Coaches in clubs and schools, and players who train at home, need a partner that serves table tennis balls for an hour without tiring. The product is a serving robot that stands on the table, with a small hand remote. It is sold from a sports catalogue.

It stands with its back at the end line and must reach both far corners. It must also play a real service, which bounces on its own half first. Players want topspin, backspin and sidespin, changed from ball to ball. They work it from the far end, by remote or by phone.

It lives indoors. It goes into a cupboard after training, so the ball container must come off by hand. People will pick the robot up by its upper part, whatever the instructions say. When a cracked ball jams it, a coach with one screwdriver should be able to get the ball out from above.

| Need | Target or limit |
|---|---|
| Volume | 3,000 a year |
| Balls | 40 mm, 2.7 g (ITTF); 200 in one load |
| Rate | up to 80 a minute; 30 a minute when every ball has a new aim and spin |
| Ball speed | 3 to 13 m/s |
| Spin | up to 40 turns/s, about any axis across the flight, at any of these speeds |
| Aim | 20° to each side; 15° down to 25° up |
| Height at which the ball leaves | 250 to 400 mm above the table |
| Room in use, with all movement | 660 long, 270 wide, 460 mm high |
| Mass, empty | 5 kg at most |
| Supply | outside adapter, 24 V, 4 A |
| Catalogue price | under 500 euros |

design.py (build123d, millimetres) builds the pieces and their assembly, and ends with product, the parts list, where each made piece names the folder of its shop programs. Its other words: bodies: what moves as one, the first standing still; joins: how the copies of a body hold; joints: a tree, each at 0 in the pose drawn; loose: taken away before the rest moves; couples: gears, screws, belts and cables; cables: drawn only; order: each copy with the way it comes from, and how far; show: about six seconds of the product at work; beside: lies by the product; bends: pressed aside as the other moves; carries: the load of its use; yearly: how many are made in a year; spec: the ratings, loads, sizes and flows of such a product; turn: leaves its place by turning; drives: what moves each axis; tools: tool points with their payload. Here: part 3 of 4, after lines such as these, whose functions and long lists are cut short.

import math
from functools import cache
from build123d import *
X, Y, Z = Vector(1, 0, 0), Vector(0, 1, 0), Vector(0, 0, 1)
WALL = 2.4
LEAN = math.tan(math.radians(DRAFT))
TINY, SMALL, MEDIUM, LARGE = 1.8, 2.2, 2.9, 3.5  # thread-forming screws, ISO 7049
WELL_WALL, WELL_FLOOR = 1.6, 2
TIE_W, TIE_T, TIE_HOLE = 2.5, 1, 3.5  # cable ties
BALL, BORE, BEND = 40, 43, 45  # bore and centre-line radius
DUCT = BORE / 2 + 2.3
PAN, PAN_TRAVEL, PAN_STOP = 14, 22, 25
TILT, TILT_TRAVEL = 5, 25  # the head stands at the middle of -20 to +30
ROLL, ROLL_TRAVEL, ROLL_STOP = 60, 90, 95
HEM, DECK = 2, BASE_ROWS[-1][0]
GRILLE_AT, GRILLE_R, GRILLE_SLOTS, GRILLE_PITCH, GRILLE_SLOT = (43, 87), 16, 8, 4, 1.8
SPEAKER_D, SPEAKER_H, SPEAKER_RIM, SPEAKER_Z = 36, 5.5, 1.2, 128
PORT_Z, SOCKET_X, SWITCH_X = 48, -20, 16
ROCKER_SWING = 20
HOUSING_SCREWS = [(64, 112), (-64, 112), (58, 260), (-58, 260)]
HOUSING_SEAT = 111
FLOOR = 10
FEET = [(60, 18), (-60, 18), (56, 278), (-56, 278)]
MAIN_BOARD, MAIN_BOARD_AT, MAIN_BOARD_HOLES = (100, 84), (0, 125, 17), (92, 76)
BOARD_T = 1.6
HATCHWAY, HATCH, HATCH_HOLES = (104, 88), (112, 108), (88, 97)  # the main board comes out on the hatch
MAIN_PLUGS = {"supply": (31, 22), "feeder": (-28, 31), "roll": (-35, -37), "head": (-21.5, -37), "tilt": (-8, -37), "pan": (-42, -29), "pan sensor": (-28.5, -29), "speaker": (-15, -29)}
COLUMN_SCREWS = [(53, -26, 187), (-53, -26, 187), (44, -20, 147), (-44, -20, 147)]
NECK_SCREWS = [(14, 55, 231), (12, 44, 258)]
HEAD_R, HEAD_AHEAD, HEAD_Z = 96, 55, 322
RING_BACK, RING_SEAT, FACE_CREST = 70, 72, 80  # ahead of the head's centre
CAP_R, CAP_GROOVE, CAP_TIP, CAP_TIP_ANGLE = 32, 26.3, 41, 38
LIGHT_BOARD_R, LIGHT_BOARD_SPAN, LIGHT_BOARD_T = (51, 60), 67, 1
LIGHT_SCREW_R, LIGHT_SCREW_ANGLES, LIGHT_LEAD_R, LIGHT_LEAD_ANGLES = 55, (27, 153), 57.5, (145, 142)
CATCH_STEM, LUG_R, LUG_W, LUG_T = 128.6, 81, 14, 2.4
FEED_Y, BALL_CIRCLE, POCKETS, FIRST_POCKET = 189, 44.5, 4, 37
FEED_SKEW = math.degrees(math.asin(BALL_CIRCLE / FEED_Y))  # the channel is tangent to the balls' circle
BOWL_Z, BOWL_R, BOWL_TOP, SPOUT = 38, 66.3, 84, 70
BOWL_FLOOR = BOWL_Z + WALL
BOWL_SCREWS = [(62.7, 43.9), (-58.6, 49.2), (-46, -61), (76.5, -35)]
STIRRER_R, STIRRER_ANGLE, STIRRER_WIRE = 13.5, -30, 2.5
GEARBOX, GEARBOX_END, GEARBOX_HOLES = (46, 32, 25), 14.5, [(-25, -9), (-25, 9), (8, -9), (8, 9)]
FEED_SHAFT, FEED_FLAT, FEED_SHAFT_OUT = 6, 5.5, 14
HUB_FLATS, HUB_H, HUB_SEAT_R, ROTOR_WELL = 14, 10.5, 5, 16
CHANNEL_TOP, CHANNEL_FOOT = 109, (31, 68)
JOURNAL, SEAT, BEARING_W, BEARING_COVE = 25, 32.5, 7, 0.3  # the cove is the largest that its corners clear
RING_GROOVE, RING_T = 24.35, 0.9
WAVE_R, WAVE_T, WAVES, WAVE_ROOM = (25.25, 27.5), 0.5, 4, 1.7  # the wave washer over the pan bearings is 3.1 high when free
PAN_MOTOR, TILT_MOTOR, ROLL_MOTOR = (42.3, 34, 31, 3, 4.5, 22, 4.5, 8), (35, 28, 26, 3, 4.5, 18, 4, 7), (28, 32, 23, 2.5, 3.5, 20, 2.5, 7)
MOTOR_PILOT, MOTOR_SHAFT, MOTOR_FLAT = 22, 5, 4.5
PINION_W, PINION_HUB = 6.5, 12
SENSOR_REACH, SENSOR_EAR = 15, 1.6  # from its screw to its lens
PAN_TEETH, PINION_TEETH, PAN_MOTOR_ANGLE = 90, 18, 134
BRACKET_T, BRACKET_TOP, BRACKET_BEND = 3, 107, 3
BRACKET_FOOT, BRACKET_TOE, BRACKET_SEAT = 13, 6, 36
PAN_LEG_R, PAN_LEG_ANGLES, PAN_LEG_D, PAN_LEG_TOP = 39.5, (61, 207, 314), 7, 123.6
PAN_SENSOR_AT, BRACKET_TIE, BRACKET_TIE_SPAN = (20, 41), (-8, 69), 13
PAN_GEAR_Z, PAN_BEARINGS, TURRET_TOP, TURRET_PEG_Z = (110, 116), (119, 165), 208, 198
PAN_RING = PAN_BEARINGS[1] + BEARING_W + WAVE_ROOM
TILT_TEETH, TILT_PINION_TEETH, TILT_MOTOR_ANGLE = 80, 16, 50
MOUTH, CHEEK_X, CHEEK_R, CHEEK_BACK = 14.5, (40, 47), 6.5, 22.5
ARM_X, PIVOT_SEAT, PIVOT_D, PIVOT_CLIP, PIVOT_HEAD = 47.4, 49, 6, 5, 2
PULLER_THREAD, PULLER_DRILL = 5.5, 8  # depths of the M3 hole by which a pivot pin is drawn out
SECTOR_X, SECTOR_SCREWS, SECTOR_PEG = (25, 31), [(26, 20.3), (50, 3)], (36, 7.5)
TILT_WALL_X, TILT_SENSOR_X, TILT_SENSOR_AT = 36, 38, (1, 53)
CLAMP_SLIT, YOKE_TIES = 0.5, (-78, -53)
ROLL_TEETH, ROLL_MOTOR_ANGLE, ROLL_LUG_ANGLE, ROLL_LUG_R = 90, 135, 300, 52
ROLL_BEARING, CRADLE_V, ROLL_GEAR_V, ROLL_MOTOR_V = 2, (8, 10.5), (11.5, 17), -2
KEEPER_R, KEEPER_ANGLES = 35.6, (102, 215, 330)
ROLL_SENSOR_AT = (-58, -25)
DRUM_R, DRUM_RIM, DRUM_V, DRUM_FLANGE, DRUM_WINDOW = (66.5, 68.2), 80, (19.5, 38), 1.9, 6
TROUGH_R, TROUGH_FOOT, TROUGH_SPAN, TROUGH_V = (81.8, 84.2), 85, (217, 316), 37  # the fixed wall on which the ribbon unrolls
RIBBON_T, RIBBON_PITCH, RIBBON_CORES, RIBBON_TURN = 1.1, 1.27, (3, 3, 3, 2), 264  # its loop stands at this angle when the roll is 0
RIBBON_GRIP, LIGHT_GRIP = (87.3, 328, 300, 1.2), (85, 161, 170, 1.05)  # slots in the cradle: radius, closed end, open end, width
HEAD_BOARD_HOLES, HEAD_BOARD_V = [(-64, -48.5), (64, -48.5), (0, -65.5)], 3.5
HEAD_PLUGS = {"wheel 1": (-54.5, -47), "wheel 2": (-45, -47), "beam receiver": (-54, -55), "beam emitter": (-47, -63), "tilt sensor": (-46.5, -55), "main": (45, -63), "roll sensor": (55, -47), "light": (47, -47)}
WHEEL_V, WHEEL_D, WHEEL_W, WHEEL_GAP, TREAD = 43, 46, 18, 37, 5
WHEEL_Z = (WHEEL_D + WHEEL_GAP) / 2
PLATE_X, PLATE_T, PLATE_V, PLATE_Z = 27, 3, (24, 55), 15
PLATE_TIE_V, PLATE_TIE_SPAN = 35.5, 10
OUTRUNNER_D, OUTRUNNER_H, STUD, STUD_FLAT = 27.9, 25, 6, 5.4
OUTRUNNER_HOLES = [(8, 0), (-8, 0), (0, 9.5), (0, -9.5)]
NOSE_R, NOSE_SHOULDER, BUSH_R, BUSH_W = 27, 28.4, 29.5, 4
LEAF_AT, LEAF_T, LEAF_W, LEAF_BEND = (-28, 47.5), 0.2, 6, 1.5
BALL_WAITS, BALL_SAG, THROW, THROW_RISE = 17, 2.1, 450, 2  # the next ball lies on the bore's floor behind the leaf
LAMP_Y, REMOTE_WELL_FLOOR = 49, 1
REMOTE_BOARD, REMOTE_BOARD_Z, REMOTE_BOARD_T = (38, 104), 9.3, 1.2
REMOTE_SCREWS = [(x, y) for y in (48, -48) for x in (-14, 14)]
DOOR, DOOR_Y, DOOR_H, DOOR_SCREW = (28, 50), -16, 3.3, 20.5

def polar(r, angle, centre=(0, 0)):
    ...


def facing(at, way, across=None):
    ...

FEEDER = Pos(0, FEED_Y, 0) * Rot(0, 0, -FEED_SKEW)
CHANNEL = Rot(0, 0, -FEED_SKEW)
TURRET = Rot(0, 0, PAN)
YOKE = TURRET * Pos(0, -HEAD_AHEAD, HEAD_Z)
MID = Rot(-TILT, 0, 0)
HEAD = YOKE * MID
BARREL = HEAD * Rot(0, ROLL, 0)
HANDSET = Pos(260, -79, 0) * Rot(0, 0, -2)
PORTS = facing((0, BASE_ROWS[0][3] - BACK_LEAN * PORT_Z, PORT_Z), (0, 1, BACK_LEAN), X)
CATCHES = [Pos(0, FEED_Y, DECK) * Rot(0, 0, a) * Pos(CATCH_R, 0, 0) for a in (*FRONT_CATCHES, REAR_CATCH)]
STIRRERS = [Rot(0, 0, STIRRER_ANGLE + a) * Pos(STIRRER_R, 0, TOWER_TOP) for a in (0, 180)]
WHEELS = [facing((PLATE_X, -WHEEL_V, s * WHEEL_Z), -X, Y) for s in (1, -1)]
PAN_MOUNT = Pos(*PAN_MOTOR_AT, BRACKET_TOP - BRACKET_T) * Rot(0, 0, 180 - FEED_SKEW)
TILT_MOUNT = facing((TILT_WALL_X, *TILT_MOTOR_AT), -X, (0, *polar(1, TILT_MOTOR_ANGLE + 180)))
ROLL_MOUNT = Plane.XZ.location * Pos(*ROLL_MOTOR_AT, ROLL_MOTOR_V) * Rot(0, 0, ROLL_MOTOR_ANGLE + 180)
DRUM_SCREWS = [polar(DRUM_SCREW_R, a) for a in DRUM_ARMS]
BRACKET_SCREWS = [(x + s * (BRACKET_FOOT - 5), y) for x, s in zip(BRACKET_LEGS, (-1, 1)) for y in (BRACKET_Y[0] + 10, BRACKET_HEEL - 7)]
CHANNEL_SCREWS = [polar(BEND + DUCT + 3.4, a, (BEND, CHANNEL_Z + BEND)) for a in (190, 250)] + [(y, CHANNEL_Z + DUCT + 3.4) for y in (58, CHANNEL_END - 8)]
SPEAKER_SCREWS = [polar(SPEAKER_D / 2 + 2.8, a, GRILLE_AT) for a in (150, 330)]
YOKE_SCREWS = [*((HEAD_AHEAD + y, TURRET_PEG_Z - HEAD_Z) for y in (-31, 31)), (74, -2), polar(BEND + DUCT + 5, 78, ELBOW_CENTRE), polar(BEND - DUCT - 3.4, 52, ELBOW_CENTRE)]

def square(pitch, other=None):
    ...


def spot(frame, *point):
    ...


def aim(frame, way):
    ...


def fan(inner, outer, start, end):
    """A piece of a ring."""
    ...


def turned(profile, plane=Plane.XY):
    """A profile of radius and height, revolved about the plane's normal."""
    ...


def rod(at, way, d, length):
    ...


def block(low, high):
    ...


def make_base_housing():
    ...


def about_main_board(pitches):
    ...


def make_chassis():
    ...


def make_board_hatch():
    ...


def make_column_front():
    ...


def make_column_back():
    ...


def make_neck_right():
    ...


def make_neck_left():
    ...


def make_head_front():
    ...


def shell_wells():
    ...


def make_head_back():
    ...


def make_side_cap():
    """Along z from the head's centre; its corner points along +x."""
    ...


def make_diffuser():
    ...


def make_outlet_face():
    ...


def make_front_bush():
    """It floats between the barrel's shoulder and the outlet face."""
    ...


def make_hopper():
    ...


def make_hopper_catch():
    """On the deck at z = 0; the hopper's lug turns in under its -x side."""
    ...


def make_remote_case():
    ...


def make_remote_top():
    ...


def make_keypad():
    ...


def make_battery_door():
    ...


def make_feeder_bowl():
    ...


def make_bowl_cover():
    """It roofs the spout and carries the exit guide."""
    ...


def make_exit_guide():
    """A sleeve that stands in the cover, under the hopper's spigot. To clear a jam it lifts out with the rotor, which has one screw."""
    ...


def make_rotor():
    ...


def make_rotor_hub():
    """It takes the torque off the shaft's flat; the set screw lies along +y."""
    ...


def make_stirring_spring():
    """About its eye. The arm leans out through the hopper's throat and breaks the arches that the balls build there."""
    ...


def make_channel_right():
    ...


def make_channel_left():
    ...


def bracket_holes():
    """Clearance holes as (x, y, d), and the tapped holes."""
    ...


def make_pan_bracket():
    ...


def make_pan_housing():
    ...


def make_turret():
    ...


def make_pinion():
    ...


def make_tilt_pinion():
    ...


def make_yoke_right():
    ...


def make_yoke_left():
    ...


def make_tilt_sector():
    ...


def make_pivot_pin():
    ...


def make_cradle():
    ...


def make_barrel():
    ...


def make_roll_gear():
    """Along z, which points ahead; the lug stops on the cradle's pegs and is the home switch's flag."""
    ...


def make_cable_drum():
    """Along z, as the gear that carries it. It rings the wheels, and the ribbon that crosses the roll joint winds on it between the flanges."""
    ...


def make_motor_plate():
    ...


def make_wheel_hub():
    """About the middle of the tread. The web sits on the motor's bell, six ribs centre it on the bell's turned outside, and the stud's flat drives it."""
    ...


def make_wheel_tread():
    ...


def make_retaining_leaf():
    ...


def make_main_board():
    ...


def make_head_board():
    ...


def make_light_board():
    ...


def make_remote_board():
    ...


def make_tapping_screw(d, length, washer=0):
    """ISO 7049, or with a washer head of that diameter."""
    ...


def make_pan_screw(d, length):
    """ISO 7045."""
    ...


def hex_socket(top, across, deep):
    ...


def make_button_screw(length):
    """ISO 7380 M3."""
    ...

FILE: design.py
def make_set_screw():
    """ISO 4026 M3 x 4."""
    with BuildPart() as screw:
        add(turned([(0, -4), (1.15, -4), (1.5, -3.64), (1.5, 0), (0, 0)]))
        add(hex_socket(0, 1.5, 1.56), mode=Mode.SUBTRACT)
    return screw.part


def make_lock_nut():
    """ISO 7040 M6."""
    with BuildPart() as nut:
        add(hex_socket(5.2, 10, 5.2))
        add(turned([(0, 0), (5, 0), (5.8, 0.62), (5.8, 4.58), (5, 5.2), (0, 5.2)]), mode=Mode.INTERSECT)
        add(turned([(0, 5.2), (4.7, 5.2), (4.7, 6.2), (4, 7), (0, 7)]))
        add(rod((0, 0, 0), Z, STUD, 7), mode=Mode.SUBTRACT)
    return nut.part


def make_e_clip():
    """DIN 6799; it opens toward +x."""
    with BuildPart() as clip:
        with BuildSketch():
            Circle(5.5)
            Circle(PIVOT_CLIP / 2, mode=Mode.SUBTRACT)
            Polygon((0, -2.05), (2, -2.05), (6, -2.2), (6, 2.2), (2, 2.05), (0, 2.05), align=None, mode=Mode.SUBTRACT)
        extrude(amount=0.7)
    return clip.part


def make_retaining_ring():
    with BuildPart() as ring:
        extrude(fan(RING_GROOVE, RING_GROOVE + 3, 2, 358), amount=RING_T)
    return ring.part


def make_wave_washer():
    (inner, outer), swing = WAVE_R, (WAVE_ROOM + 0.3 - WAVE_T) / 2
    cuts = [Plane((*polar((inner + outer) / 2, a), WAVE_ROOM / 2 - swing * math.cos(math.radians(WAVES * a))), x_dir=(*polar(1, a), 0), z_dir=(*polar(1, a + 90), 0)) for a in range(5, 360, 10)]
    with BuildPart() as washer:
        loft([Face.make_rect(outer - inner, WAVE_T, cut) for cut in cuts])
    return washer.part


@cache
def make_inner_ring(bore, outer, width):
    with BuildPart() as ring:
        add(turned([(bore + 0.3, 0), (outer, 0), (outer, width), (bore + 0.3, width), (bore, width - 0.3), (bore, 0.3)]))
    return ring.part


@cache
def make_outer_ring(bore, land, outer, width):
    """With its shields, which lie below its faces."""
    with BuildPart() as ring:
        add(turned([(bore, 0.4), (land, 0.4), (land, 0), (outer - 0.3, 0), (outer, 0.3), (outer, width - 0.3), (outer - 0.3, width), (land, width), (land, width - 0.4), (bore, width - 0.4)]))
    return ring.part


def stepper_slice(motor, top, length):
    side, corner = motor[0], motor[6]
    with BuildPart() as body:
        with BuildSketch(Plane.XY.offset(top)) as outline:
            Rectangle(side, side)
            chamfer(outline.vertices(), corner)
        extrude(amount=-length)
    return body.part


def make_stepper_caps(motor):
    side, length, pitch, screw, deep, _, _, cap = motor
    with BuildPart() as caps:
        add([stepper_slice(motor, 0, cap), stepper_slice(motor, cap - length, cap), rod((0, 0, 0), Z, MOTOR_PILOT, 2)])
        add(block((-6, -side / 2 - 4, 1 - length), (6, 1 - side / 2, 6 - length)))  # keyed socket
        add([rod((0, 0, 2), -Z, MOTOR_SHAFT + 0.1, cap + 1), *(rod((*p, 0), -Z, screw, deep) for p in square(pitch))], mode=Mode.SUBTRACT)
    return caps.part


def make_stepper_stator(motor):
    return stepper_slice(motor, -motor[7], motor[1] - 2 * motor[7])


def make_stepper_shaft(motor):
    """Its flat faces +x."""
    end, r = motor[5], MOTOR_SHAFT / 2
    with BuildPart() as shaft:
        add(turned([(0, 1.1 - motor[7]), (r, 1.1 - motor[7]), (r, end - 0.3), (r - 0.3, end), (0, end)]))
        add(block((MOTOR_FLAT - r, -r, end - 15), (r, r, end)), mode=Mode.SUBTRACT)
    return shaft.part


def make_feed_gearbox():
    long, wide, high = GEARBOX
    with BuildPart() as gearbox:
        with BuildSketch():
            with Locations((GEARBOX_END - long / 2, 0)):
                RectangleRounded(long, wide, 3)
        extrude(amount=-high)
        add(rod((0, 0, 0), Z, 10, 0.8))
        add([rod((0, 0, 1), -Z, FEED_SHAFT + 0.1, high - 2), *(rod((*p, 0), -Z, 3, 5) for p in GEARBOX_HOLES)], mode=Mode.SUBTRACT)
    return gearbox.part


def make_feed_motor():
    """The can, with the Hall encoder's cap on its end."""
    with BuildPart() as motor:
        add(turned([(0, 0), (12.2, 0), (12.2, 30), (11.2, 31), (10.5, 31), (10.5, 40), (0, 40)], Plane((GEARBOX_END - GEARBOX[0], 0, -GEARBOX[2] / 2), z_dir=-X)))
    return motor.part


def make_feed_shaft():
    r, end = FEED_SHAFT / 2, FEED_SHAFT_OUT
    with BuildPart() as shaft:
        add(turned([(0, 3.1 - GEARBOX[2]), (r, 3.1 - GEARBOX[2]), (r, end - 0.4), (r - 0.4, end), (0, end)]))
        add([block((FEED_FLAT - r, -r, end - 11), (r, r, end)), rod((0, 0, end), -Z, 3, 8)], mode=Mode.SUBTRACT)
    return shaft.part


def make_wheel_stator():
    with BuildPart() as stator:
        with BuildSketch():
            Circle(12.8)
            with PolarLocations(12.8, 4, 45):
                Circle(4.3, mode=Mode.SUBTRACT)
        extrude(amount=3.5)
        add(turned([(0, 3.5), (4.4, 3.5), (4.4, 4.5), (10, 4.5), (11, 7), (11, 19), (10, 21.5), (0, 21.5)]))
        add([rod((0, 0, 0), Z, 4.5, OUTRUNNER_H), *(rod((*p, 0), Z, 3, 3.5) for p in OUTRUNNER_HOLES)], mode=Mode.SUBTRACT)
    return stator.part


def make_wheel_bell():
    r, top = OUTRUNNER_D / 2, OUTRUNNER_H
    with BuildPart() as bell:
        add(turned([(0, 0.5), (2.2, 0.5), (2.2, top - 2.5), (11.25, top - 2.5), (11.25, 4), (r, 4), (r, top - 1.6), (r - 0.6, top - 1), (6, top - 1), (6, top), (STUD / 2, top), (STUD / 2, top + 11.4), (STUD / 2 - 0.6, top + 12), (0, top + 12)]))
        add([rod((*polar(8.7, a), top - 3), Z, 4, 3) for a in range(0, 360, 60)], mode=Mode.SUBTRACT)
        add(block((STUD_FLAT - STUD / 2, -STUD, top), (STUD, STUD, top + 12)), mode=Mode.SUBTRACT)
    return bell.part


@cache
def make_optical_sensor():
    """It seats on z = 0 about its screw, and looks down from the end of its arm."""
    with BuildPart() as sensor:
        with BuildSketch():
            SlotCenterPoint((SENSOR_REACH / 2, 0), (0, 0), 7)
            Circle(1.6, mode=Mode.SUBTRACT)
        extrude(amount=SENSOR_EAR)
        add(block((SENSOR_REACH - 5, -3.5, 0), (SENSOR_REACH + 3.5, 3.5, 5)))
        add(rod((SENSOR_REACH, 0, 0), Z, 3, 1), mode=Mode.SUBTRACT)
    return sensor.part


def make_speaker():
    r = SPEAKER_D / 2
    with BuildPart() as speaker:
        add(turned([(0, -1.6), (6, -2), (r - 2, -0.6), (r - 2, 0), (r, 0), (r, -SPEAKER_RIM), (r - 2.4, -SPEAKER_RIM), (r - 4, -3.3), (8, -3.3), (8, -SPEAKER_H), (0, -SPEAKER_H)]))
    return speaker.part


def make_power_socket():
    with BuildPart() as socket:
        add(turned([(0, 1), (1.2, 1), (1.2, -8), (3.15, -8), (3.15, 2), (6.4, 2), (6.9, 1.5), (6.9, 0), (6, 0), (6, -14), (0, -14)]))
        add([block((-1.1, y - 0.2, -18.5), (1.1, y + 0.2, -14)) for y in (0, -4, 4)])
    return socket.part


def make_socket_nut():
    with BuildPart() as nut:
        add(hex_socket(0, 14, 4.3))
        add(rod((0, 0, 0), -Z, 12, 5), mode=Mode.SUBTRACT)
    return nut.part


def make_switch_housing():
    with BuildPart() as housing:
        with BuildSketch():
            RectangleRounded(21, 15, 1)
        extrude(amount=2)
        add(block((-9.45, -6.35, -12.5), (9.45, 6.35, 0)))
        with BuildSketch(Plane.XZ):  # snap wedges
            Polygon((9.4, -WALL + 0.3), (10.15, -WALL - 0.4), (9.4, -8), align=None)
            mirror(about=Plane.YZ)
        extrude(amount=2.8, both=True)
        add([block((x - 0.4, -2.4, -20), (x + 0.4, 2.4, -12.5)) for x in (0, 7)])
        add([block((-8.45, -5.65, -4.6), (8.45, 5.65, 3)), rod((0, -6.1, 1), Y, 1.3, 12.2)], mode=Mode.SUBTRACT)
    return housing.part


def make_switch_rocker():
    """About its pivot."""
    with BuildPart() as rocker:
        with BuildSketch(Plane.XZ):
            Circle(8.3)
            Polygon((0, 1.3), (8.3, 2.8), (8.3, -2), (-8.3, -2), (-8.3, 2.8), align=None, mode=Mode.INTERSECT)
        extrude(amount=5.5, both=True)
        add(rod((0, -6.05, 0), Y, 1.2, 12.1))
    return rocker.part


def make_cable_tie(width, height, low, high):
    """Drawn tight round a bundle whose lower and upper corners have those radii; its head stands on the upper side."""
    with BuildSketch() as bundle:
        Rectangle(width, height)
        fillet(bundle.vertices().group_by(Axis.Y)[0], low)
        fillet(bundle.vertices().group_by(Axis.Y)[-1], high)
    with BuildPart() as tie:
        with BuildSketch():
            offset(bundle.sketch, TIE_T)
            add(bundle.sketch, mode=Mode.SUBTRACT)
        extrude(amount=TIE_W / 2, both=True)
        add(block((-2.5, height / 2, -2.35), (2.5, height / 2 + 3.6, 2.35)))
    return tie.part


def make_ball():
    with BuildPart() as ball:
        Sphere(BALL / 2)
    return ball.part


def make_foot():
    with BuildPart() as foot:
        add(turned([(2.15, 0), (10, 0), (8.7, 1 - FLOOR), (7.7, -FLOOR), (4.5, -FLOOR), (4.5, -2.8), (2.15, -2.8)]))
    return foot.part


# ---------------------------------------------------------------- places of the copies


def screws(frame, points, way):
    """Screws whose heads bear at the points and look along the way."""
    return [frame * facing(p, way) for p in points]


def on_shaft(height, angle, flipped=False):
    """Where a stepper's shaft, its pinion and the set screw lie on the motor's face."""
    shaft = Rot(0, 0, angle)
    wheel = shaft * Pos(0, 0, height) * Rot(180 * flipped, 0, 0)
    return shaft, wheel, wheel * facing((MOTOR_FLAT - MOTOR_SHAFT / 2 + 4, 0, 1.5 * PINION_W), X)


WORLD = Location()
FORWARD = Plane.XZ.location
ACROSS = MID * Plane.YZ.location
GEAR_MOTOR = FEEDER * Pos(0, 0, BOWL_Z) * Rot(0, 0, -90)
HUB = GEAR_MOTOR * Pos(0, 0, FEED_SHAFT_OUT - HUB_H) * Rot(0, 0, -90)

HUB_SCREW = HUB * facing((0, FEED_FLAT - FEED_SHAFT / 2 + 4, HUB_H / 2), Y)
PAN_RATIO, TILT_RATIO, ROLL_RATIO = PAN_TEETH / PINION_TEETH, TILT_TEETH / TILT_PINION_TEETH, ROLL_TEETH / PINION_TEETH
PAN_DRIVE = [PAN_MOUNT * p for p in on_shaft(PAN_GEAR_Z[0] - 0.25 - PAN_MOUNT.position.Z, PAN_MOTOR_ANGLE + FEED_SKEW + 180 / PINION_TEETH - PAN * PAN_RATIO)]
TILT_DRIVE = [HEAD * TILT_MOUNT * p for p in on_shaft(TILT_WALL_X - SECTOR_X[1] - 0.25, 180 + 180 / TILT_PINION_TEETH)]
ROLL_DRIVE = [HEAD * ROLL_MOUNT * p for p in on_shaft(ROLL_GEAR_V[1] + 0.5 - ROLL_MOTOR_V, 180 / PINION_TEETH, True)]
PIVOTS = [facing((s * PIVOT_SEAT, 0, 0), s * X, s * Z) for s in (1, -1)]
PAN_SENSOR = facing((*PAN_SENSOR_AT, BRACKET_TOP - BRACKET_T), -Z, -X)
HOME_SENSORS = [HEAD * facing((TILT_SENSOR_X, *TILT_SENSOR_AT), X, -Z), HEAD * facing((ROLL_SENSOR_AT[0], -CRADLE_V[0], ROLL_SENSOR_AT[1]), Y, X)]
BEAM = [BARREL * facing((x, -PLATE_V[1], -PLATE_Z), x * X, Z) for x in (PLATE_X + PLATE_T, -PLATE_X)]
LEAF = BARREL * facing((LEAF_AT[0], -LEAF_AT[1], 0), X, Y)
LAUNCH = HEAD * Rot(-THROW_RISE, 0, 0)
MAIN = Pos(*MAIN_BOARD_AT)
HEAD_PCB = HEAD * facing((0, -HEAD_BOARD_V, 0), Y, -X)
LIGHT_PCB = HEAD * FORWARD * Pos(0, 0, RING_BACK - LIGHT_BOARD_T)
SOCKET, SWITCH = PORTS * Pos(SOCKET_X, 0, 0), PORTS * Pos(SWITCH_X, 0, 0)
PLATE_SCREWS = [(PLATE_X + PLATE_T, -v, z) for v in PLATE_V for z in (PLATE_Z, -PLATE_Z) if (v, z) != (PLATE_V[1], -PLATE_Z)]
TILT_SCREWS = [(*p, 3 - (spot(TILT_MOUNT, *p, 0).Y + CRADLE_V[1]) * LEAN) for p in square(TILT_MOTOR[2])]

if __name__ == "__main__":
    large_inner, large_outer = make_inner_ring(JOURNAL, 27.6, BEARING_W), make_outer_ring(27.8, 29.9, SEAT, BEARING_W)
    small_inner, small_outer = make_inner_ring(4, 5.3, 5), make_outer_ring(5.4, 6.7, 8, 5)
    foot, catch, spring, cap = make_foot(), make_hopper_catch(), make_stirring_spring(), make_side_cap()
    gear_pinion, set_screw, ring, pivot_pin, e_clip = make_pinion(), make_set_screw(), make_retaining_ring(), make_pivot_pin(), make_e_clip()
    stator, bell, hub, tread, nut, sensor = make_wheel_stator(), make_wheel_bell(), make_wheel_hub(), make_wheel_tread(), make_lock_nut(), make_optical_sensor()
    assembly = Compound(children=[
        WORLD * make_chassis(),  # Chassis-1
        *[Pos(*p, FLOOR) * foot for p in FEET],  # Foot
        *[p * make_tapping_screw(LARGE, 13) for p in screws(WORLD, [(*p, FLOOR - 2.8) for p in FEET], -Z)],  # Foot screw
        WORLD * make_board_hatch(),  # Board hatch-1
        *[p * make_tapping_screw(MEDIUM, 9.5) for p in screws(WORLD, [(*p, FLOOR - WALL) for p in about_main_board(HATCH_HOLES)], -Z)],  # Hatch screw
        MAIN * make_main_board(),  # Main board-1
        *[MAIN * Pos(*p, BOARD_T) * make_tapping_screw(MEDIUM, 9.5) for p in square(*MAIN_BOARD_HOLES)],  # Main board screw
        FEEDER * make_feeder_bowl(),  # Feeder bowl-1
        GEAR_MOTOR * make_feed_gearbox(),  # Feed gearbox-1
        GEAR_MOTOR * make_feed_motor(),  # Feed motor-1
        GEAR_MOTOR * make_feed_shaft(),  # Feed shaft-1
        *[GEAR_MOTOR * Pos(*p, WALL) * make_pan_screw(3, 6) for p in GEARBOX_HOLES],  # Gearbox screw
        HUB * make_rotor_hub(),  # Rotor hub-1
        FEEDER * make_rotor(),  # Feed rotor-1
        GEAR_MOTOR * Pos(0, 0, FEED_SHAFT_OUT + WELL_FLOOR) * make_pan_screw(3, 8),  # Rotor screw-1
        *[FEEDER * s * spring for s in STIRRERS],  # Stirring spring
        *[FEEDER * s * Pos(0, 0, STIRRER_WIRE) * make_tapping_screw(MEDIUM, 9.5, 10) for s in STIRRERS],  # Stirrer screw
        FEEDER * make_bowl_cover(),  # Bowl cover-1
        FEEDER * make_exit_guide(),  # Exit guide-1
        *[FEEDER * Pos(*p, BOWL_FLOOR + WELL_FLOOR) * make_tapping_screw(LARGE, 13) for p in BOWL_SCREWS],  # Bowl screw
        CHANNEL * make_channel_right(),  # Channel right-1
        CHANNEL * make_channel_left(),  # Channel left-1
        *[p * make_tapping_screw(MEDIUM, 9.5) for p in screws(CHANNEL, [(-3, *p) for p in CHANNEL_SCREWS], -X)],  # Channel screw
        *[CHANNEL * Pos(s * CHANNEL_FOOT[0], CHANNEL_FOOT[1], BOWL_Z + 2.17) * make_tapping_screw(LARGE, 9.5) for s in (1, -1)],  # Channel foot screw
        WORLD * make_pan_bracket(),  # Pan bracket-1
        *[Pos(*p, BRACKET_SEAT + BRACKET_T) * make_tapping_screw(LARGE, 13) for p in BRACKET_SCREWS],  # Bracket screw
        PAN_MOUNT * make_stepper_caps(PAN_MOTOR),  # Pan motor caps-1
        PAN_MOUNT * make_stepper_stator(PAN_MOTOR),  # Pan motor stator-1
        PAN_DRIVE[0] * make_stepper_shaft(PAN_MOTOR),  # Pan motor shaft-1
        *[PAN_MOUNT * Pos(*p, BRACKET_T) * make_pan_screw(3, 6) for p in square(PAN_MOTOR[2])],  # Pan motor screw
        *[drive[1] * gear_pinion for drive in (PAN_DRIVE, ROLL_DRIVE)],  # Pinion
        *[p * set_screw for p in (PAN_DRIVE[2], ROLL_DRIVE[2], TILT_DRIVE[2], HUB_SCREW)],  # Set screw
        *[p * sensor for p in (PAN_SENSOR, *HOME_SENSORS)],  # Home sensor
        PAN_SENSOR * Pos(0, 0, SENSOR_EAR) * make_pan_screw(3, 5),  # Pan sensor screw-1
        *[p * Pos(0, 0, SENSOR_EAR) * make_tapping_screw(SMALL, 6.5, 7) for p in HOME_SENSORS],  # Sensor screw
        WORLD * make_pan_housing(),  # Pan housing-1
        *[Pos(*polar(PAN_LEG_R, a), PAN_LEG_TOP) * make_pan_screw(3, 20) for a in PAN_LEG_ANGLES],  # Pan housing screw
        *[p * large_outer for p in (*(Pos(0, 0, z) for z in PAN_BEARINGS), HEAD * FORWARD * Pos(0, 0, ROLL_BEARING))],  # Bearing outer ring
        *[p * large_inner for p in (*(Pos(0, 0, z) for z in PAN_BEARINGS), HEAD * FORWARD * Pos(0, 0, ROLL_BEARING))],  # Bearing inner ring
        TURRET * make_turret(),  # Turret-1
        TURRET * Pos(0, 0, PAN_RING - WAVE_ROOM) * make_wave_washer(),  # Wave washer-1
        *[p * ring for p in (TURRET * Pos(0, 0, PAN_RING + 0.03), BARREL * FORWARD * Pos(0, 0, ROLL_BEARING - RING_T - 0.03))],  # Retaining ring
        FORWARD * Pos(BRACKET_TIE[0], BRACKET_TOP + 2 - BRACKET_T / 2, -BRACKET_TIE[1]) * make_cable_tie(BRACKET_TIE_SPAN - 2.2, BRACKET_T + 4, 0.1, 1.5),  # Bracket tie-1
        WORLD * make_base_housing(),  # Base housing-1
        *[p * make_tapping_screw(LARGE, 13) for p in screws(WORLD, [(*p, HOUSING_SEAT - WELL_FLOOR) for p in HOUSING_SCREWS], -Z)],  # Housing screw
        Pos(*GRILLE_AT, SPEAKER_Z) * make_speaker(),  # Speaker-1
        *[p * make_tapping_screw(SMALL, 4.5, 7) for p in screws(WORLD, [(*p, SPEAKER_Z - SPEAKER_RIM) for p in SPEAKER_SCREWS], -Z)],  # Speaker screw
        *[c * catch for c in CATCHES],  # Hopper catch
        *[c * facing((1.5, 0, CATCH_STEM - DECK), -Z) * make_tapping_screw(MEDIUM, 6.5, 8) for c in CATCHES],  # Catch screw
        SOCKET * make_power_socket(),  # Power socket-1
        SOCKET * Pos(0, 0, -WALL) * make_socket_nut(),  # Socket nut-1
        SWITCH * make_switch_housing(),  # Power switch-1
        SWITCH * Pos(0, 0, 1) * Rot(0, ROCKER_SWING / 2, 0) * make_switch_rocker(),  # Switch rocker-1
        WORLD * make_column_front(),  # Column front cover-1
        WORLD * make_column_back(),  # Column back cover-1
        *[p * make_tapping_screw(MEDIUM, 13) for p in screws(Pos(0, WELL_FLOOR, 0), COLUMN_SCREWS, Y)],  # Column screw
        YOKE * make_yoke_right(),  # Yoke right-1
        YOKE * make_yoke_left(),  # Yoke left-1
        *[p * make_tapping_screw(MEDIUM, 9.5) for p in screws(YOKE, [(3, *p) for p in YOKE_SCREWS], X)],  # Yoke screw
        *[YOKE * Pos(0, HEAD_AHEAD, z) * make_cable_tie(2 * DUCT, 2 * DUCT, DUCT - 0.1, 13) for z in YOKE_TIES],  # Yoke tie
        YOKE * ACROSS * Pos(0, 0, SECTOR_X[0]) * make_tilt_sector(),  # Tilt sector-1
        *[YOKE * ACROSS * Pos(*p, SECTOR_X[0] + 3.2) * make_tapping_screw(MEDIUM, 9.5) for p in SECTOR_SCREWS],  # Sector screw
        TURRET * make_neck_right(),  # Neck right-1
        TURRET * make_neck_left(),  # Neck left-1
        *[p * make_tapping_screw(MEDIUM, 9.5) for p in screws(TURRET * Pos(-WELL_FLOOR, 0, 0), NECK_SCREWS, -X)],  # Neck screw
        *[HEAD * p * Pos(0, 0, 5) * pivot_pin for p in PIVOTS],  # Pivot pin
        *[HEAD * p * Pos(0, 0, CHEEK_X[0] - PIVOT_SEAT - 0.7) * Rot(0, 0, a) * e_clip for p, a in zip(PIVOTS, (0, 180))],  # Pivot clip
        *[HEAD * p * small_inner for p in PIVOTS],  # Pivot bearing inner ring
        *[HEAD * p * small_outer for p in PIVOTS],  # Pivot bearing outer ring
        HEAD * make_cradle(),  # Cradle-1
        *[p * make_tapping_screw(MEDIUM, 6.5, 8) for p in screws(HEAD * FORWARD, [(*polar(KEEPER_R, a), ROLL_BEARING) for a in KEEPER_ANGLES], -Z)],  # Keeper screw
        HEAD * TILT_MOUNT * make_stepper_caps(TILT_MOTOR),  # Tilt motor caps-1
        HEAD * TILT_MOUNT * make_stepper_stator(TILT_MOTOR),  # Tilt motor stator-1
        TILT_DRIVE[0] * make_stepper_shaft(TILT_MOTOR),  # Tilt motor shaft-1
        TILT_DRIVE[1] * make_tilt_pinion(),  # Tilt pinion-1
        *[HEAD * TILT_MOUNT * Pos(*p) * make_button_screw(6) for p in TILT_SCREWS],  # Tilt motor screw
        HEAD * ROLL_MOUNT * make_stepper_caps(ROLL_MOTOR),  # Roll motor caps-1
        HEAD * ROLL_MOUNT * make_stepper_stator(ROLL_MOTOR),  # Roll motor stator-1
        ROLL_DRIVE[0] * make_stepper_shaft(ROLL_MOTOR),  # Roll motor shaft-1
        *[HEAD * ROLL_MOUNT * Pos(*p, 3) * make_pan_screw(2.5, 6) for p in square(ROLL_MOTOR[2])],  # Roll motor screw
        HEAD_PCB * make_head_board(),  # Head board-1
        *[HEAD_PCB * Pos(*p, BOARD_T) * make_tapping_screw(MEDIUM, 9.5) for p in HEAD_BOARD_HOLES],  # Head board screw
        BARREL * make_barrel(),  # Barrel-1
        BARREL * FORWARD * make_roll_gear(),  # Roll gear-1
        BARREL * FORWARD * make_cable_drum(),  # Cable drum-1
        *[BARREL * FORWARD * Pos(*p, DRUM_V[0] + WALL) * make_tapping_screw(SMALL, 6.5) for p in DRUM_SCREWS],  # Drum screw
        BARREL * facing((PLATE_X, -WHEEL_V, 0), X, Y) * make_motor_plate(),  # Motor plate-1
        *[p * make_tapping_screw(MEDIUM, 9.5) for p in screws(BARREL, PLATE_SCREWS, X)],  # Plate screw
        BARREL * facing((PLATE_X + PLATE_T / 2 + 1.2, -PLATE_TIE_V, 0), Z, -Y) * make_cable_tie(PLATE_TIE_SPAN - 2.2, PLATE_T + 2.4, 0.1, 1.2),  # Plate tie-1
        *[BARREL * w * stator for w in WHEELS],  # Wheel motor stator
        *[BARREL * w * bell for w in WHEELS],  # Wheel motor bell
        *[BARREL * w * facing((*p, -PLATE_T), -Z) * make_pan_screw(3, 6) for w in WHEELS for p in OUTRUNNER_HOLES],  # Wheel motor screw
        *[BARREL * w * Pos(0, 0, PLATE_X) * hub for w in WHEELS],  # Wheel hub
        *[BARREL * w * Pos(0, 0, PLATE_X) * tread for w in WHEELS],  # Wheel tread
        *[BARREL * w * Pos(0, 0, OUTRUNNER_H + 2.8) * nut for w in WHEELS],  # Wheel nut
        *[p * sensor for p in BEAM],  # Ball beam sensor
        *[p * Pos(0, 0, SENSOR_EAR) * make_tapping_screw(MEDIUM, 9.5) for p in BEAM],  # Beam screw
        LEAF * make_retaining_leaf(),  # Retaining leaf-1
        LEAF * facing((0, 0, -LEAF_T), -Z) * make_tapping_screw(SMALL, 4.5),  # Leaf screw-1
        HEAD * Pos(0, -BALL_WAITS, -BALL_SAG) * make_ball(),  # Ball-1
        HEAD * make_head_front(),  # Head front shell-1
        HEAD * make_head_back(),  # Head back shell-1
        *[p * make_tapping_screw(MEDIUM, 19) for p in screws(HEAD * Pos(0, WELL_FLOOR, 0), shell_wells(), Y)],  # Shell screw
        LIGHT_PCB * make_light_board(),  # Light board-1
        *[LIGHT_PCB * facing((*polar(LIGHT_SCREW_R, a), 0), -Z) * make_tapping_screw(TINY, 5) for a in LIGHT_SCREW_ANGLES],  # Light board screw
        HEAD * FORWARD * make_diffuser(),  # Light diffuser-1
        HEAD * FORWARD * make_outlet_face(),  # Outlet face-1
        HEAD * FORWARD * Pos(0, 0, RING_SEAT - BUSH_W) * make_front_bush(),  # Front bush-1
        *[HEAD * facing((0, 0, 0), s * X, (0, *polar(1, CAP_TIP_ANGLE))) * cap for s in (1, -1)],  # Side cap
        WORLD * make_hopper(),  # Hopper-1
        HANDSET * make_remote_case(),  # Remote case-1
        HANDSET * Pos(0, 0, REMOTE_BOARD_Z) * make_remote_board(),  # Remote board-1
        HANDSET * make_keypad(),  # Keypad-1
        HANDSET * make_remote_top(),  # Remote top-1
        *[p * make_tapping_screw(SMALL, 6.5) for p in screws(HANDSET, [(*p, REMOTE_BOARD_Z - REMOTE_WELL_FLOOR) for p in REMOTE_SCREWS], -Z)],  # Remote screw
        HANDSET * make_battery_door(),  # Battery door-1
        *[p * make_tapping_screw(SMALL, 6.5) for p in screws(HANDSET, [(0, DOOR_Y + s * DOOR_SCREW, DOOR_H - 1.2) for s in (1, -1)], -Z)],  # Door screw
    ])


# ---------------------------------------------------------------- the product


def xyz(point):
    return [round(c, 4) for c in point]


def point_in(frame, *point):
    return xyz(spot(frame, *(point or (0, 0, 0))))


def axis_of(frame, direction):
    return xyz(aim(frame, direction))


def copies(name, count, first=1):
    return [f"{name}-{k}" for k in range(first, first + count)]


def made(folder, material, finish, **more):
    return {"folder": folder, "material": material, "finish": finish, **more}


def bought(name, material, finish, grams, **more):
    return {"bought": name, "material": material, "finish": finish, "grams": grams, **more}


def tapped(points, d, start, end, male=False):
    return [{"male": male, "d": d, "pitch": {2.5: 0.45, 3: 0.5, 6: 1, 12: 1}[d], "from": [*p, start], "to": [*p, end]} for p in points]


def set_thread(outside, bore, z, way):
    return [{"male": False, "d": 3, "pitch": 0.5, "from": xyz(way * outside / 2 + Z * z), "to": xyz(way * bore / 2 + Z * z)}]


def cable_tie(length, grams):
    return bought(f"cable tie {TIE_W} x {length}, nylon, 80 N", "pa66", "natural white nylon", grams, flexible=True)


def washer_head(d, length, washer, grams):
    thread = {"male": True, "d": d, "pitch": -0.45 * d, "from": [0, 0, 0], "to": [0, 0, -length]}
    return bought(f"washer-head thread-forming screw {d} x {length}, washer {washer}", "steel", "zinc steel", grams, threads=[thread])


def stepper(axis, motor, name, grams):
    return {f"{axis} motor caps": bought(name, "die-cast aluminium", "aluminium", grams[0], threads=tapped(square(motor[2]), motor[3], 0, -motor[4])),
            f"{axis} motor stator": bought(name, "laminated steel", "black paint", grams[1]),
            f"{axis} motor shaft": bought(name, "stainless steel 303", "ground steel", grams[2])}


def put(what, frame, direction, travel=30):
    return {"put": [what] if isinstance(what, str) else what, "from": axis_of(frame, direction), "travel": travel}


def tied(what):
    return {"put": [what], "in_place": "tied"}


def group(name, first, *steps):
    return {"group": name, "steps": [{"put": [first] if isinstance(first, str) else first}, *steps]}


def bearing(k, name="Bearing"):
    return [f"{name} outer ring-{k}", f"{name} inner ring-{k}"]


def motor_parts(axis):
    return [f"{axis} motor {part}-1" for part in ("caps", "stator", "shaft")]


def hinge(name, on, moves, frame, axis, limits=None, **more):
    return {"name": name, "type": "hinge", "on": on, "moves": moves, "at": point_in(frame), "axis": axis_of(frame, axis), **({"range": limits} if limits else {}), **more}


def wheel_steps(k):
    frame = BARREL * WHEELS[k - 1]  # the tread is not pushed on but pressed and cured on the primed hub
    return [put([f"Wheel motor stator-{k}", f"Wheel motor bell-{k}"], frame, Z), put(copies("Wheel motor screw", 4, 4 * k - 3), frame, -Z),
            group(f"wheel {k}", f"Wheel hub-{k}", put(f"Wheel tread-{k}", frame, Z)), put(f"@wheel {k}", frame, Z), put(f"Wheel nut-{k}", frame, Z)]


def pivot_steps(k, side):
    """The pin is pressed into its bearing on the bench, with an anvil under the inner ring; the two then go in with a light push."""
    return [group(f"pivot {k}", bearing(k, "Pivot bearing"), put(f"Pivot pin-{k}", HEAD, side)), put(f"@pivot {k}", HEAD, side, 70)]


def cable(d, colour, *runs):
    """A cable round corners, which come in runs of (body, frame, points); each bend has a radius of over three diameters."""
    corners = [(body, spot(frame, *p)) for body, frame, points in runs for p in points]
    headings = [(b - a).normalized() for (_, a), (_, b) in zip(corners, corners[1:])]
    through = [[corners[0][0], xyz(corners[0][1]), xyz(headings[0])]]
    for (body, corner), before, after in zip(corners[1:], headings, headings[1:]):
        reach = 3.2 * d * math.tan(math.radians(before.get_angle(after)) / 2)
        through += [[body, xyz(corner - before * reach), xyz(before)], [body, xyz(corner + after * reach), xyz(after)]]
    return {"d": d, "finish": f"{colour} plastic", "through": [*through, [corners[-1][0], xyz(corners[-1][1]), xyz(headings[-1])]]}


def from_main(plug, shift):
    """Up out of a socket of the main board and once round a service loop, which ends so far to the left of its start."""
    (x, y), (back, low, high) = MAIN_PLUGS[plug], (-8, 20, 53)
    return "base", MAIN, [(x, y, BOARD_T + 6), (x, y, high), (x, back, high), (x - shift, back, low), (x - shift, y, low), (x - shift, y, high + 3.5)]


def to_supply(x, z):
    """Folded to and fro on the floor, as a service loop, and into the supply plug."""
    x += MAIN_PLUGS["supply"][0]
    return "base", MAIN, [(x + 24, 118, z), (x + 24, 62, z), (x + 12, 62, z), (x + 12, 110, z), (x, 110, z), (x, 52, 6), (x, 37, 6)]


def from_head(plug, rise, socket=4.3, aside=0):
    return "head", HEAD_PCB * Pos(aside, 0, 0), [(*HEAD_PLUGS[plug], BOARD_T + socket), (*HEAD_PLUGS[plug], rise)]


def from_motor(body, mount, motor, out):
    return body, mount, [(0, -motor[0] / 2 - y, 3.5 - motor[1]) for y in (4, 4 + out)]


def over_bracket(x, d, rise):
    """From behind through the tie on the pan bracket, and up behind the pan gears."""
    x, z = BRACKET_TIE[0] + x, BRACKET_TOP + d / 2
    return "base", WORLD, [(x, 88, z), (x, 51, z), rise]


def up_yoke(angle, d):
    """Along the riser, through its two ties."""
    return "turret", YOKE, [(*polar(DUCT + d / 2, angle, (0, HEAD_AHEAD)), z) for z in (YOKE_TIES[0] - 12, YOKE_TIES[1] + 4 * d)]


def ribbon(k, plug, window, *onward):
    """Strip k of the ribbon: from its socket through the cradle's grip, along the trough, back in a rolling loop and round the drum to a window."""
    frame, step = HEAD * FORWARD, 10
    inner, outer = DRUM_R[1] + RIBBON_T / 2 + 0.3, TROUGH_R[0] - RIBBON_T / 2
    across = (sum(RIBBON_CORES[:k]) + RIBBON_CORES[k] / 2) * RIBBON_PITCH
    v, fold, rise = DRUM_V[0] + DRUM_FLANGE + 0.4 + across, TROUGH_SPAN[1] + 2 + math.degrees(across / RIBBON_GRIP[0]), 12 + 2 * k
    turn, end = round(RIBBON_TURN - ROLL * inner / (inner + outer)), 361 + window - ROLL
    grip = [(*polar(RIBBON_GRIP[0] + out, fold), z) for out, z in ((2, HEAD_BOARD_V - rise), (2, 2), (0, CRADLE_V[0] - 1), (0, CRADLE_V[1] + 2), (-4, v))]
    trough = [polar(outer, a) for a in range(turn, TROUGH_SPAN[1] + 1, step)[::-1]] + [polar(outer - 3.7, turn - 3)]
    drum = [polar(inner + 3.7, turn - 3)] + [polar(inner, a) for a in (*range(turn, end - 4, step), end)] + [polar(DRUM_R[0] - 8, end)]
    return cable(RIBBON_T, "grey", from_head(plug, rise, 6 if k < 2 else 4.5), ("head", frame, grip + [(*p, v) for p in trough]), ("barrel", frame, [(*p, v) for p in drum]), *onward)


def over_plate(v, layer, way):
    """Along the motor plate, through its tie."""
    return "barrel", BARREL, [(PLATE_X + PLATE_T + (layer - 0.5) * RIBBON_T, -PLATE_TIE_V - v, way * z) for z in (-9, 17)]


def to_wheel(way):
    """Round the plate's back edge to a wheel motor."""
    return "barrel", BARREL, [(PLATE_X + 6, -23.5, way * 36), (PLATE_X - 1.7, -23.5, way * WHEEL_Z), (PLATE_X - 1.7, -30.2, way * WHEEL_Z)]


def reverse(run):
    return run[0], run[1], run[2][::-1]


def serve(k, pan, tilt, roll):
    """The head aims while the wheels run up; one pocket of the feeder then pushes a ball between them, and the next one takes its place."""
    def wheels(turns):
        return {"upper wheel": 540 * turns, "lower wheel": 360 * turns}

    return [{"move": {"pan": pan, "tilt": tilt, "roll": roll, **wheels(3 * k - 1)}, "seconds": 1.3},
            {"move": {"feed": 360 / POCKETS * k, "throw": THROW, **wheels(3 * k)}, "seconds": 0.6, "steady": True},
            {"move": {"throw": 0}, "seconds": 0.05}]


WHITE, NYLON, ACETAL = "#f2f2f0 plastic", "PA6-GF30", "acetal (POM)"
GEAR_MOTOR_NAME = "worm gear motor 24 V 30 rpm, 0.5 N m, 46 x 32, shaft 6 mm, with Hall encoder"
WHEEL_MOTOR_NAME = "brushless outrunner motor 2212, 400 KV, 24 V 30 W, shaft 6"  # the usual 2212 frame, ordered with a 24 V winding
LARGE_BEARING_NAME = "thin section bearing 50 x 65 x 7, radial, shielded (6810-ZZ)"
SOCKET_NAME = "DC power jack 5.5 x 2.5 with M12 neck and nut, 24 V 5 A"
SWITCH_NAME = "snap-in rocker switch 21 x 15, on-off, 10 A"
SCREWS = {  # all metric screws go in with thread locker
    "TAPPING 1.8x5": ["Light board screw"],
    "TAPPING 2.2x4.5": ["Leaf screw"],
    "TAPPING 2.2x6.5": ["Remote screw", "Door screw", "Drum screw"],
    "TAPPING 2.9x9.5": ["Hatch screw", "Main board screw", "Head board screw", "Channel screw", "Yoke screw", "Sector screw", "Neck screw", "Plate screw", "Beam screw"],
    "TAPPING 2.9x13": ["Column screw"],
    "TAPPING 2.9x19": ["Shell screw"],
    "TAPPING 3.5x9.5": ["Channel foot screw"],
    "TAPPING 3.5x13": ["Foot screw", "Bracket screw", "Bowl screw", "Housing screw"],
    "ISO7045 M2.5x6": ["Roll motor screw"],
    "ISO7045 M3x5": ["Pan sensor screw"],
    "ISO7045 M3x6": ["Gearbox screw", "Pan motor screw", "Wheel motor screw"],
    "ISO7045 M3x8": ["Rotor screw"],
    "ISO7045 M3x20": ["Pan housing screw"],
    "ISO7380 M3x6": ["Tilt motor screw"],
    "ISO4026 M3x4": ["Set screw"],
    "ISO7040 M6": ["Wheel nut"],
}
CORES = ("red", 1), ("black", -1)
SET_THREAD = set_thread(PINION_HUB, MOTOR_SHAFT, 1.5 * PINION_W, X)

product = {
    "name": "Tabletop table tennis serving robot",
    "yearly": 3000,
    "pieces": {
        "Chassis": made("chassis", "ABS", WHITE),
        "Board hatch": made("board_hatch", "ABS", WHITE),
        "Base housing": made("base_housing", "ABS", WHITE),
        "Column front cover": made("column_front", "ABS", WHITE),
        "Column back cover": made("column_back", "ABS", WHITE),
        "Neck right": made("neck_right", "ABS", WHITE),
        "Neck left": made("neck_left", "ABS", WHITE),
        "Head front shell": made("head_front", "ABS", WHITE),
        "Head back shell": made("head_back", "ABS", WHITE),
        "Outlet face": made("outlet_face", "ABS", WHITE),
        "Light diffuser": made("diffuser", "PC", "#e4ebf7 plastic"),
        "Side cap": made("side_cap", "ABS", "#a5c3d9 plastic"),
        "Hopper": made("hopper", "PC", "clear #78b4b8 plastic"),
        "Hopper catch": made("hopper_catch", "ABS", WHITE),
        "Feeder bowl": made("feeder_bowl", ACETAL, "white plastic"),
        "Bowl cover": made("bowl_cover", "ABS", WHITE),
        "Exit guide": made("exit_guide", ACETAL, "white plastic"),
        "Feed rotor": made("rotor", ACETAL, "white plastic"),
        "Rotor hub": made("rotor_hub", "brass C360", "brass", threads=set_thread(HUB_FLATS, FEED_SHAFT, HUB_H / 2, Y)),
        "Stirring spring": made("stirring_spring", "stainless spring steel 301", "stainless steel", flexible=True),
        "Channel right": made("channel_right", ACETAL, "white plastic"),
        "Channel left": made("channel_left", ACETAL, "white plastic"),
        "Pan bracket": made("pan_bracket", "steel S355MC", "zinc steel", threads=tapped(bracket_holes()[1], 3, BRACKET_TOP, BRACKET_TOP - BRACKET_T)),
        "Pan housing": made("pan_housing", NYLON, "black plastic"),
        "Turret": made("turret", ACETAL, "white plastic"),
        "Pinion": made("pinion", "brass C360", "brass", threads=SET_THREAD),
        "Tilt pinion": made("tilt_pinion", "brass C360", "brass", threads=SET_THREAD),
        "Yoke right": made("yoke_right", NYLON, "white plastic"),
        "Yoke left": made("yoke_left", NYLON, "white plastic"),
        "Tilt sector": made("tilt_sector", ACETAL, "white plastic"),
        "Pivot pin": made("pivot_pin", "stainless steel 303", "stainless steel", threads=tapped([(0, 0)], 3, PIVOT_HEAD, PIVOT_HEAD - PULLER_THREAD)),
        "Cradle": made("cradle", NYLON, "black plastic"),
        "Barrel": made("barrel", NYLON, "white plastic"),
        "Roll gear": made("roll_gear", ACETAL, "white plastic"),
        "Cable drum": made("cable_drum", "ABS", WHITE),
        "Front bush": made("front_bush", ACETAL, "white plastic"),
        "Motor plate": made("motor_plate", "aluminium 5052-H32", "aluminium"),
        "Wheel hub": made("wheel_hub", NYLON, "black plastic"),
        "Wheel tread": made("wheel_tread", "silicone", "#1c2c66 rubber"),
        "Retaining leaf": made("retaining_leaf", "stainless spring steel 301", "stainless steel", flexible=True),
        "Main board": made("main_board", "FR4", "green"),
        "Head board": made("head_board", "FR4", "green"),
        "Light board": made("light_board", "FR4", "white"),
        "Remote board": made("remote_board", "FR4", "green"),
        "Remote case": made("remote_case", "ABS", WHITE),
        "Remote top": made("remote_top", "ABS", WHITE),
        "Battery door": made("battery_door", "ABS", WHITE),
        "Keypad": made("keypad", "silicone", "#8d949b rubber"),
        **stepper("Pan", PAN_MOTOR, "NEMA 17 stepper motor with plug socket, 42 x 34, D shaft 5, 0.26 N m, 1 A", (45, 178, 4)),
        **stepper("Tilt", TILT_MOTOR, "NEMA 14 stepper motor with plug socket, 35 x 28, D shaft 5, 0.12 N m, 0.8 A", (32, 94, 4)),
        **stepper("Roll", ROLL_MOTOR, "NEMA 11 stepper motor with plug socket, 28 x 32, D shaft 5, 0.06 N m, 0.67 A", (19, 87, 3.5)),
        "Feed gearbox": bought(GEAR_MOTOR_NAME, "zinc alloy", "zinc alloy", 95, threads=tapped(GEARBOX_HOLES, 3, 0, -5)),
        "Feed motor": bought(GEAR_MOTOR_NAME, "nickel steel", "nickel", 57),
        "Feed shaft": bought(GEAR_MOTOR_NAME, "steel", "steel", 8, threads=tapped([(0, 0)], 3, FEED_SHAFT_OUT, FEED_SHAFT_OUT - 8)),
        "Wheel motor stator": bought(WHEEL_MOTOR_NAME, "copper on silicon steel", "black anodised", 30, threads=tapped(OUTRUNNER_HOLES, 3, 0, 3.5)),
        "Wheel motor bell": bought(WHEEL_MOTOR_NAME, "aluminium and steel", "grey anodised", 23, threads=tapped([(0, 0)], STUD, OUTRUNNER_H, OUTRUNNER_H + 12, True)),
        "Bearing outer ring": bought(LARGE_BEARING_NAME, "bearing steel", "ground steel", 30.5),
        "Bearing inner ring": bought(LARGE_BEARING_NAME, "bearing steel", "ground steel", 20.7),
        "Pivot bearing outer ring": {"bought": "BEARING 688"},
        "Pivot bearing inner ring": {"bought": "BEARING 688"},
        "Retaining ring": bought("spiral retaining ring, external, for a shaft of 50", "stainless spring steel 301", "stainless steel", 3.3, flexible=True),
        "Wave washer": bought("wave washer 50.5 x 55 x 0.5, 4 waves, 3.1 high when free, 60 N at 1.7", "stainless spring steel 301", "stainless steel", 1.5, flexible=True),
        "Pivot clip": {"bought": f"DIN6799 {PIVOT_CLIP}"},
        "Home sensor": bought("reflective optical sensor 3.3 V with screw ear and 3-pin plug", "plastic", "black plastic", 1.2),
        "Ball beam sensor": bought("infrared through-beam sensor head 3.3 V with screw ear and 3-pin plug", "plastic", "black plastic", 1.2),
        "Speaker": bought("film-cone loudspeaker 36 mm, 32 ohm, 0.5 W", "zinc steel", "black", 9),
        "Power socket": bought(SOCKET_NAME, "pa6, glass-filled", "black plastic", 2.6, threads=tapped([(0, 0)], 12, -14, 0, True)),
        "Socket nut": bought(SOCKET_NAME, "brass, nickel-plated", "nickel", 2.1, threads=tapped([(0, 0)], 12, -4.3, 0)),
        "Power switch": bought(SWITCH_NAME, "pa66", "black plastic", 2.8),
        "Switch rocker": bought(SWITCH_NAME, "pa66", "black plastic", 0.9),
        "Foot": bought("rubber foot 20 x 10 with moulded-in washer, 9 kg", "rubber", "black rubber", 3.4),
        "Ball": bought("table tennis ball 40 mm", "ABS", "white plastic", 2.7, prop=True),
        "Bracket tie": cable_tie(100, 0.2),
        "Yoke tie": cable_tie(200, 0.5),
        "Plate tie": cable_tie(100, 0.15),
        "Speaker screw": washer_head(SMALL, 4.5, 7, 0.4),
        "Sensor screw": washer_head(SMALL, 6.5, 7, 0.45),

        "Catch screw": washer_head(MEDIUM, 6.5, 8, 0.8),
        "Keeper screw": washer_head(MEDIUM, 6.5, 8, 0.8),
        "Stirrer screw": washer_head(MEDIUM, 9.5, 10, 1.1),
        **{name: {"bought": size} for size, names in SCREWS.items() for name in names},
    },
    "bodies": {
        "base": ["Chassis-1"],
        "rotor": ["Feed rotor-1", "Feed shaft-1", "Rotor hub-1", "Set screw-4", "Rotor screw-1", *copies("Stirring spring", 2), *copies("Stirrer screw", 2)],
        "turret": ["Turret-1", *copies("Bearing inner ring", 2), "Wave washer-1", "Retaining ring-1", "Yoke right-1", "Yoke left-1", *copies("Yoke screw", 5), *copies("Yoke tie", 2),
                   "Tilt sector-1", *copies("Sector screw", 2), "Neck right-1", "Neck left-1", *copies("Neck screw", 2), *copies("Pivot pin", 2), *copies("Pivot clip", 2), *copies("Pivot bearing inner ring", 2)],
        "head": ["Cradle-1", *copies("Pivot bearing outer ring", 2), "Bearing outer ring-3", *copies("Keeper screw", 3), *motor_parts("Tilt")[:2], *copies("Tilt motor screw", 4), *motor_parts("Roll")[:2],
                 *copies("Roll motor screw", 4), *copies("Home sensor", 2, 2), *copies("Sensor screw", 2), "Head board-1", *copies("Head board screw", 3), "Head front shell-1", "Head back shell-1",
                 *copies("Shell screw", 4), "Light board-1", *copies("Light board screw", 2), "Light diffuser-1", "Outlet face-1", "Front bush-1", *copies("Side cap", 2)],
        "barrel": ["Barrel-1", "Bearing inner ring-3", "Retaining ring-2", "Roll gear-1", "Cable drum-1", *copies("Drum screw", 4), "Motor plate-1", *copies("Plate screw", 3), "Plate tie-1",
                   *copies("Wheel motor stator", 2), *copies("Wheel motor screw", 8), *copies("Ball beam sensor", 2), *copies("Beam screw", 2), "Retaining leaf-1", "Leaf screw-1"],
        "upper wheel": ["Wheel motor bell-1", "Wheel hub-1", "Wheel tread-1", "Wheel nut-1"],
        "lower wheel": ["Wheel motor bell-2", "Wheel hub-2", "Wheel tread-2", "Wheel nut-2"],
        "pan pinion": ["Pan motor shaft-1", "Pinion-1", "Set screw-1"],
        "roll pinion": ["Roll motor shaft-1", "Pinion-2", "Set screw-2"],
        "tilt pinion": ["Tilt motor shaft-1", "Tilt pinion-1", "Set screw-3"],
        "rocker": ["Switch rocker-1"],
        "ball": ["Ball-1"],
    },
    "joins": [
        # Moulded seats give only a light push fit; shoulders, rings, keeper screws and clips hold the bearings
        *[[f"Bearing outer ring-{k}", seat, "press"] for k, seat in enumerate(("Pan housing-1", "Pan housing-1", "Cradle-1"), 1)],
        *[[f"Bearing inner ring-{k}", journal, "press"] for k, journal in enumerate(("Turret-1", "Turret-1", "Barrel-1"), 1)],
        *[[outer, "Cradle-1", "press"] for outer in copies("Pivot bearing outer ring", 2)],
        *[[f"Pivot bearing inner ring-{k}", f"Pivot pin-{k}", "press"] for k in (1, 2)],
        # The yoke is listed by its screws alone; two of them, across the open seam, squeeze its pegged halves on the turret
        ["Bracket tie-1", "Pan bracket-1", "tie"], ["Plate tie-1", "Motor plate-1", "tie"], *[[tie, "Yoke right-1", "tie"] for tie in copies("Yoke tie", 2)],
        ["Retaining ring-1", "Turret-1", "snap"], ["Retaining ring-2", "Barrel-1", "snap"],  # two flat turns, wound into the groove
        *[[f"Pivot clip-{k}", f"Pivot pin-{k}", "snap"] for k in (1, 2)],
        ["Power switch-1", "Base housing-1", "snap"],
        ["Hopper-1", "Base housing-1", "snap"],  # a bayonet: three lugs turn in under the catches, and the rear one clicks past the bump on the deck's tongue
        ["Outlet face-1", "Head front shell-1", "snap"],
        *[[side_cap, f"Head {half} shell-1", "snap"] for side_cap in copies("Side cap", 2) for half in ("front", "back")],  # each cap hooks into the one hole that the two shells form
        *[[f"Wheel tread-{k}", f"Wheel hub-{k}", "overmould"] for k in (1, 2)],
    ],
    "joints": [
        hinge("feed", "base", "rotor", FEEDER, -Z),
        hinge("pan", "base", "turret", TURRET, Z, [-PAN_TRAVEL - PAN, PAN_TRAVEL - PAN]),
        hinge("tilt", "turret", "head", HEAD, -X, [-TILT_TRAVEL, TILT_TRAVEL]),
        hinge("roll", "head", "barrel", HEAD, Y, [-ROLL_TRAVEL - ROLL, ROLL_TRAVEL - ROLL]),
        hinge("upper wheel", "barrel", "upper wheel", BARREL * WHEELS[0], Z),
        hinge("lower wheel", "barrel", "lower wheel", BARREL * WHEELS[1], -Z),
        hinge("pan pinion", "base", "pan pinion", PAN_MOUNT, Z),
        hinge("tilt pinion", "head", "tilt pinion", HEAD * TILT_MOUNT, Z),
        hinge("roll pinion", "head", "roll pinion", HEAD * ROLL_MOUNT, -Z),
        hinge("power", "base", "rocker", SWITCH * Pos(0, 0, 1), -Y, [0, ROCKER_SWING]),
        {"name": "throw", "type": "slide", "on": "barrel", "moves": "ball", "at": point_in(HEAD), "axis": axis_of(LAUNCH, -Y), "range": [0, THROW], "loose": True},
    ],
    "couples": [
        {"follows": "pan pinion", "drive": "pan", "ratio": -PAN_RATIO, "between": ["Pinion-1", "Turret-1"]},
        {"follows": "tilt pinion", "drive": "tilt", "ratio": TILT_RATIO, "between": ["Tilt pinion-1", "Tilt sector-1"]},
        {"follows": "roll pinion", "drive": "roll", "ratio": -ROLL_RATIO, "between": ["Pinion-2", "Roll gear-1"]},
    ],
    "bends": [[piece, "Ball-1"] for piece in ("Retaining leaf-1", *copies("Wheel tread", 2))],
    "drives": [
        {"joint": "feed", "by": ["Feed gearbox-1", "Feed shaft-1"], "rated": 0.5, "peak": 0.8, "speed": 144},
        {"joint": "pan", "by": ["Pan motor stator-1", "Pan motor shaft-1"], "rated": 0.6, "peak": 1.2, "speed": 120},
        {"joint": "tilt", "by": ["Tilt motor stator-1", "Tilt motor shaft-1"], "rated": 0.28, "peak": 0.55, "speed": 90},
        {"joint": "roll", "by": ["Roll motor stator-1", "Roll motor shaft-1"], "rated": 0.14, "peak": 0.28, "speed": 200},
        {"joint": "upper wheel", "by": ["Wheel motor stator-1", "Wheel motor bell-1"], "rated": 0.03, "peak": 0.035, "speed": 54000},
        {"joint": "lower wheel", "by": ["Wheel motor stator-2", "Wheel motor bell-2"], "rated": 0.03, "peak": 0.035, "speed": 54000},
    ],
    "tools": [{"on": "Barrel-1", "at": point_in(BARREL, 0, -RING_SEAT, 0), "payload_kg": 0.0027}],
    "carries": [{"on": ["Hopper-1"], "newtons": 7}],
    "beside": ["Remote case-1"],
    # Rails: 24 V 4 A from the outside adapter, through the switch (it cuts every drive), a 3.5 A time-lag fuse, a polarity guard and a suppressor;
    # 5 V 1 A (LM2596) for the speaker; 3.3 V 0.6 A (AMS1117) for the controller, the encoder and the pan sensor. The remote runs on a CR2032.
    # The head's 24 V has a 2.5 A fuse of its own, the light a resettable one of 0.1 A; a step-down converter (AP63203) makes the head's 3.3 V 0.1 A.
    # Pan, tilt and roll steppers, 1, 0.8 and 0.67 A while they move: a TMC2226 each on the main board, a 4-core cable each.
    # At rest the drivers hold with half that current: a quarter of the heat, 2.9 W for the two in the head, and 0.27 N m at the tilt joint.
    # Feed motor, 0.15 A, limited to 0.32 A, with its Hall encoder: DRV8871 on the main board, one 6-core cable.
    # Wheel motors, 1.25 A, limited to 1.45 A: a DRV10987 each on the head board, which gets 24 V and a serial line by one 4-core cable.
    # Wheel motors and ball beam are reached by one high-flex ribbon, 11 cores of AWG 26, 14 x 1.1, split at its ends into four strips.
    # Pan sensor and speaker: main board. Tilt and roll sensors, ball beam and light: head board. No brakes, no fan.
    # Every lead of the main board has a service loop for lowering the hatch; the three that cross the tilt joint have one above the yoke's upper tie.
    "cables": [
        cable(1.8, "red", ("base", SOCKET, [(0, 0, -18.5), (0, 0, -27)]), ("base", SWITCH, [(0, 0, -27), (0, 0, -20)])),
        cable(1.8, "red", ("base", SWITCH, [(7, 0, -20), (7, 0, -28)]), ("base", WORLD, [(35, 268, 24)]), to_supply(2, 6)),
        cable(1.8, "black", ("base", SOCKET, [(0, -4, -18.5), (0, -4, -32)]), ("base", WORLD, [(34, 264, 51), (36, 261, 28)]), to_supply(-2, 10)),
        cable(3.5, "black", ("base", MAIN * Pos(*MAIN_PLUGS["feeder"]), [(0, 6.5, 4), (0, 76, 4), (-38, 76, 7), (-38, 40, 11), (5, 40, 14)]), ("base", GEAR_MOTOR, [(-67, -34, -12.5), (-67, -10.5, -12.5)])),
        cable(3, "black", from_main("pan", 10), ("base", WORLD, [(-52, 76, 73.5)]), reverse(from_motor("base", PAN_MOUNT, PAN_MOTOR, 14))),
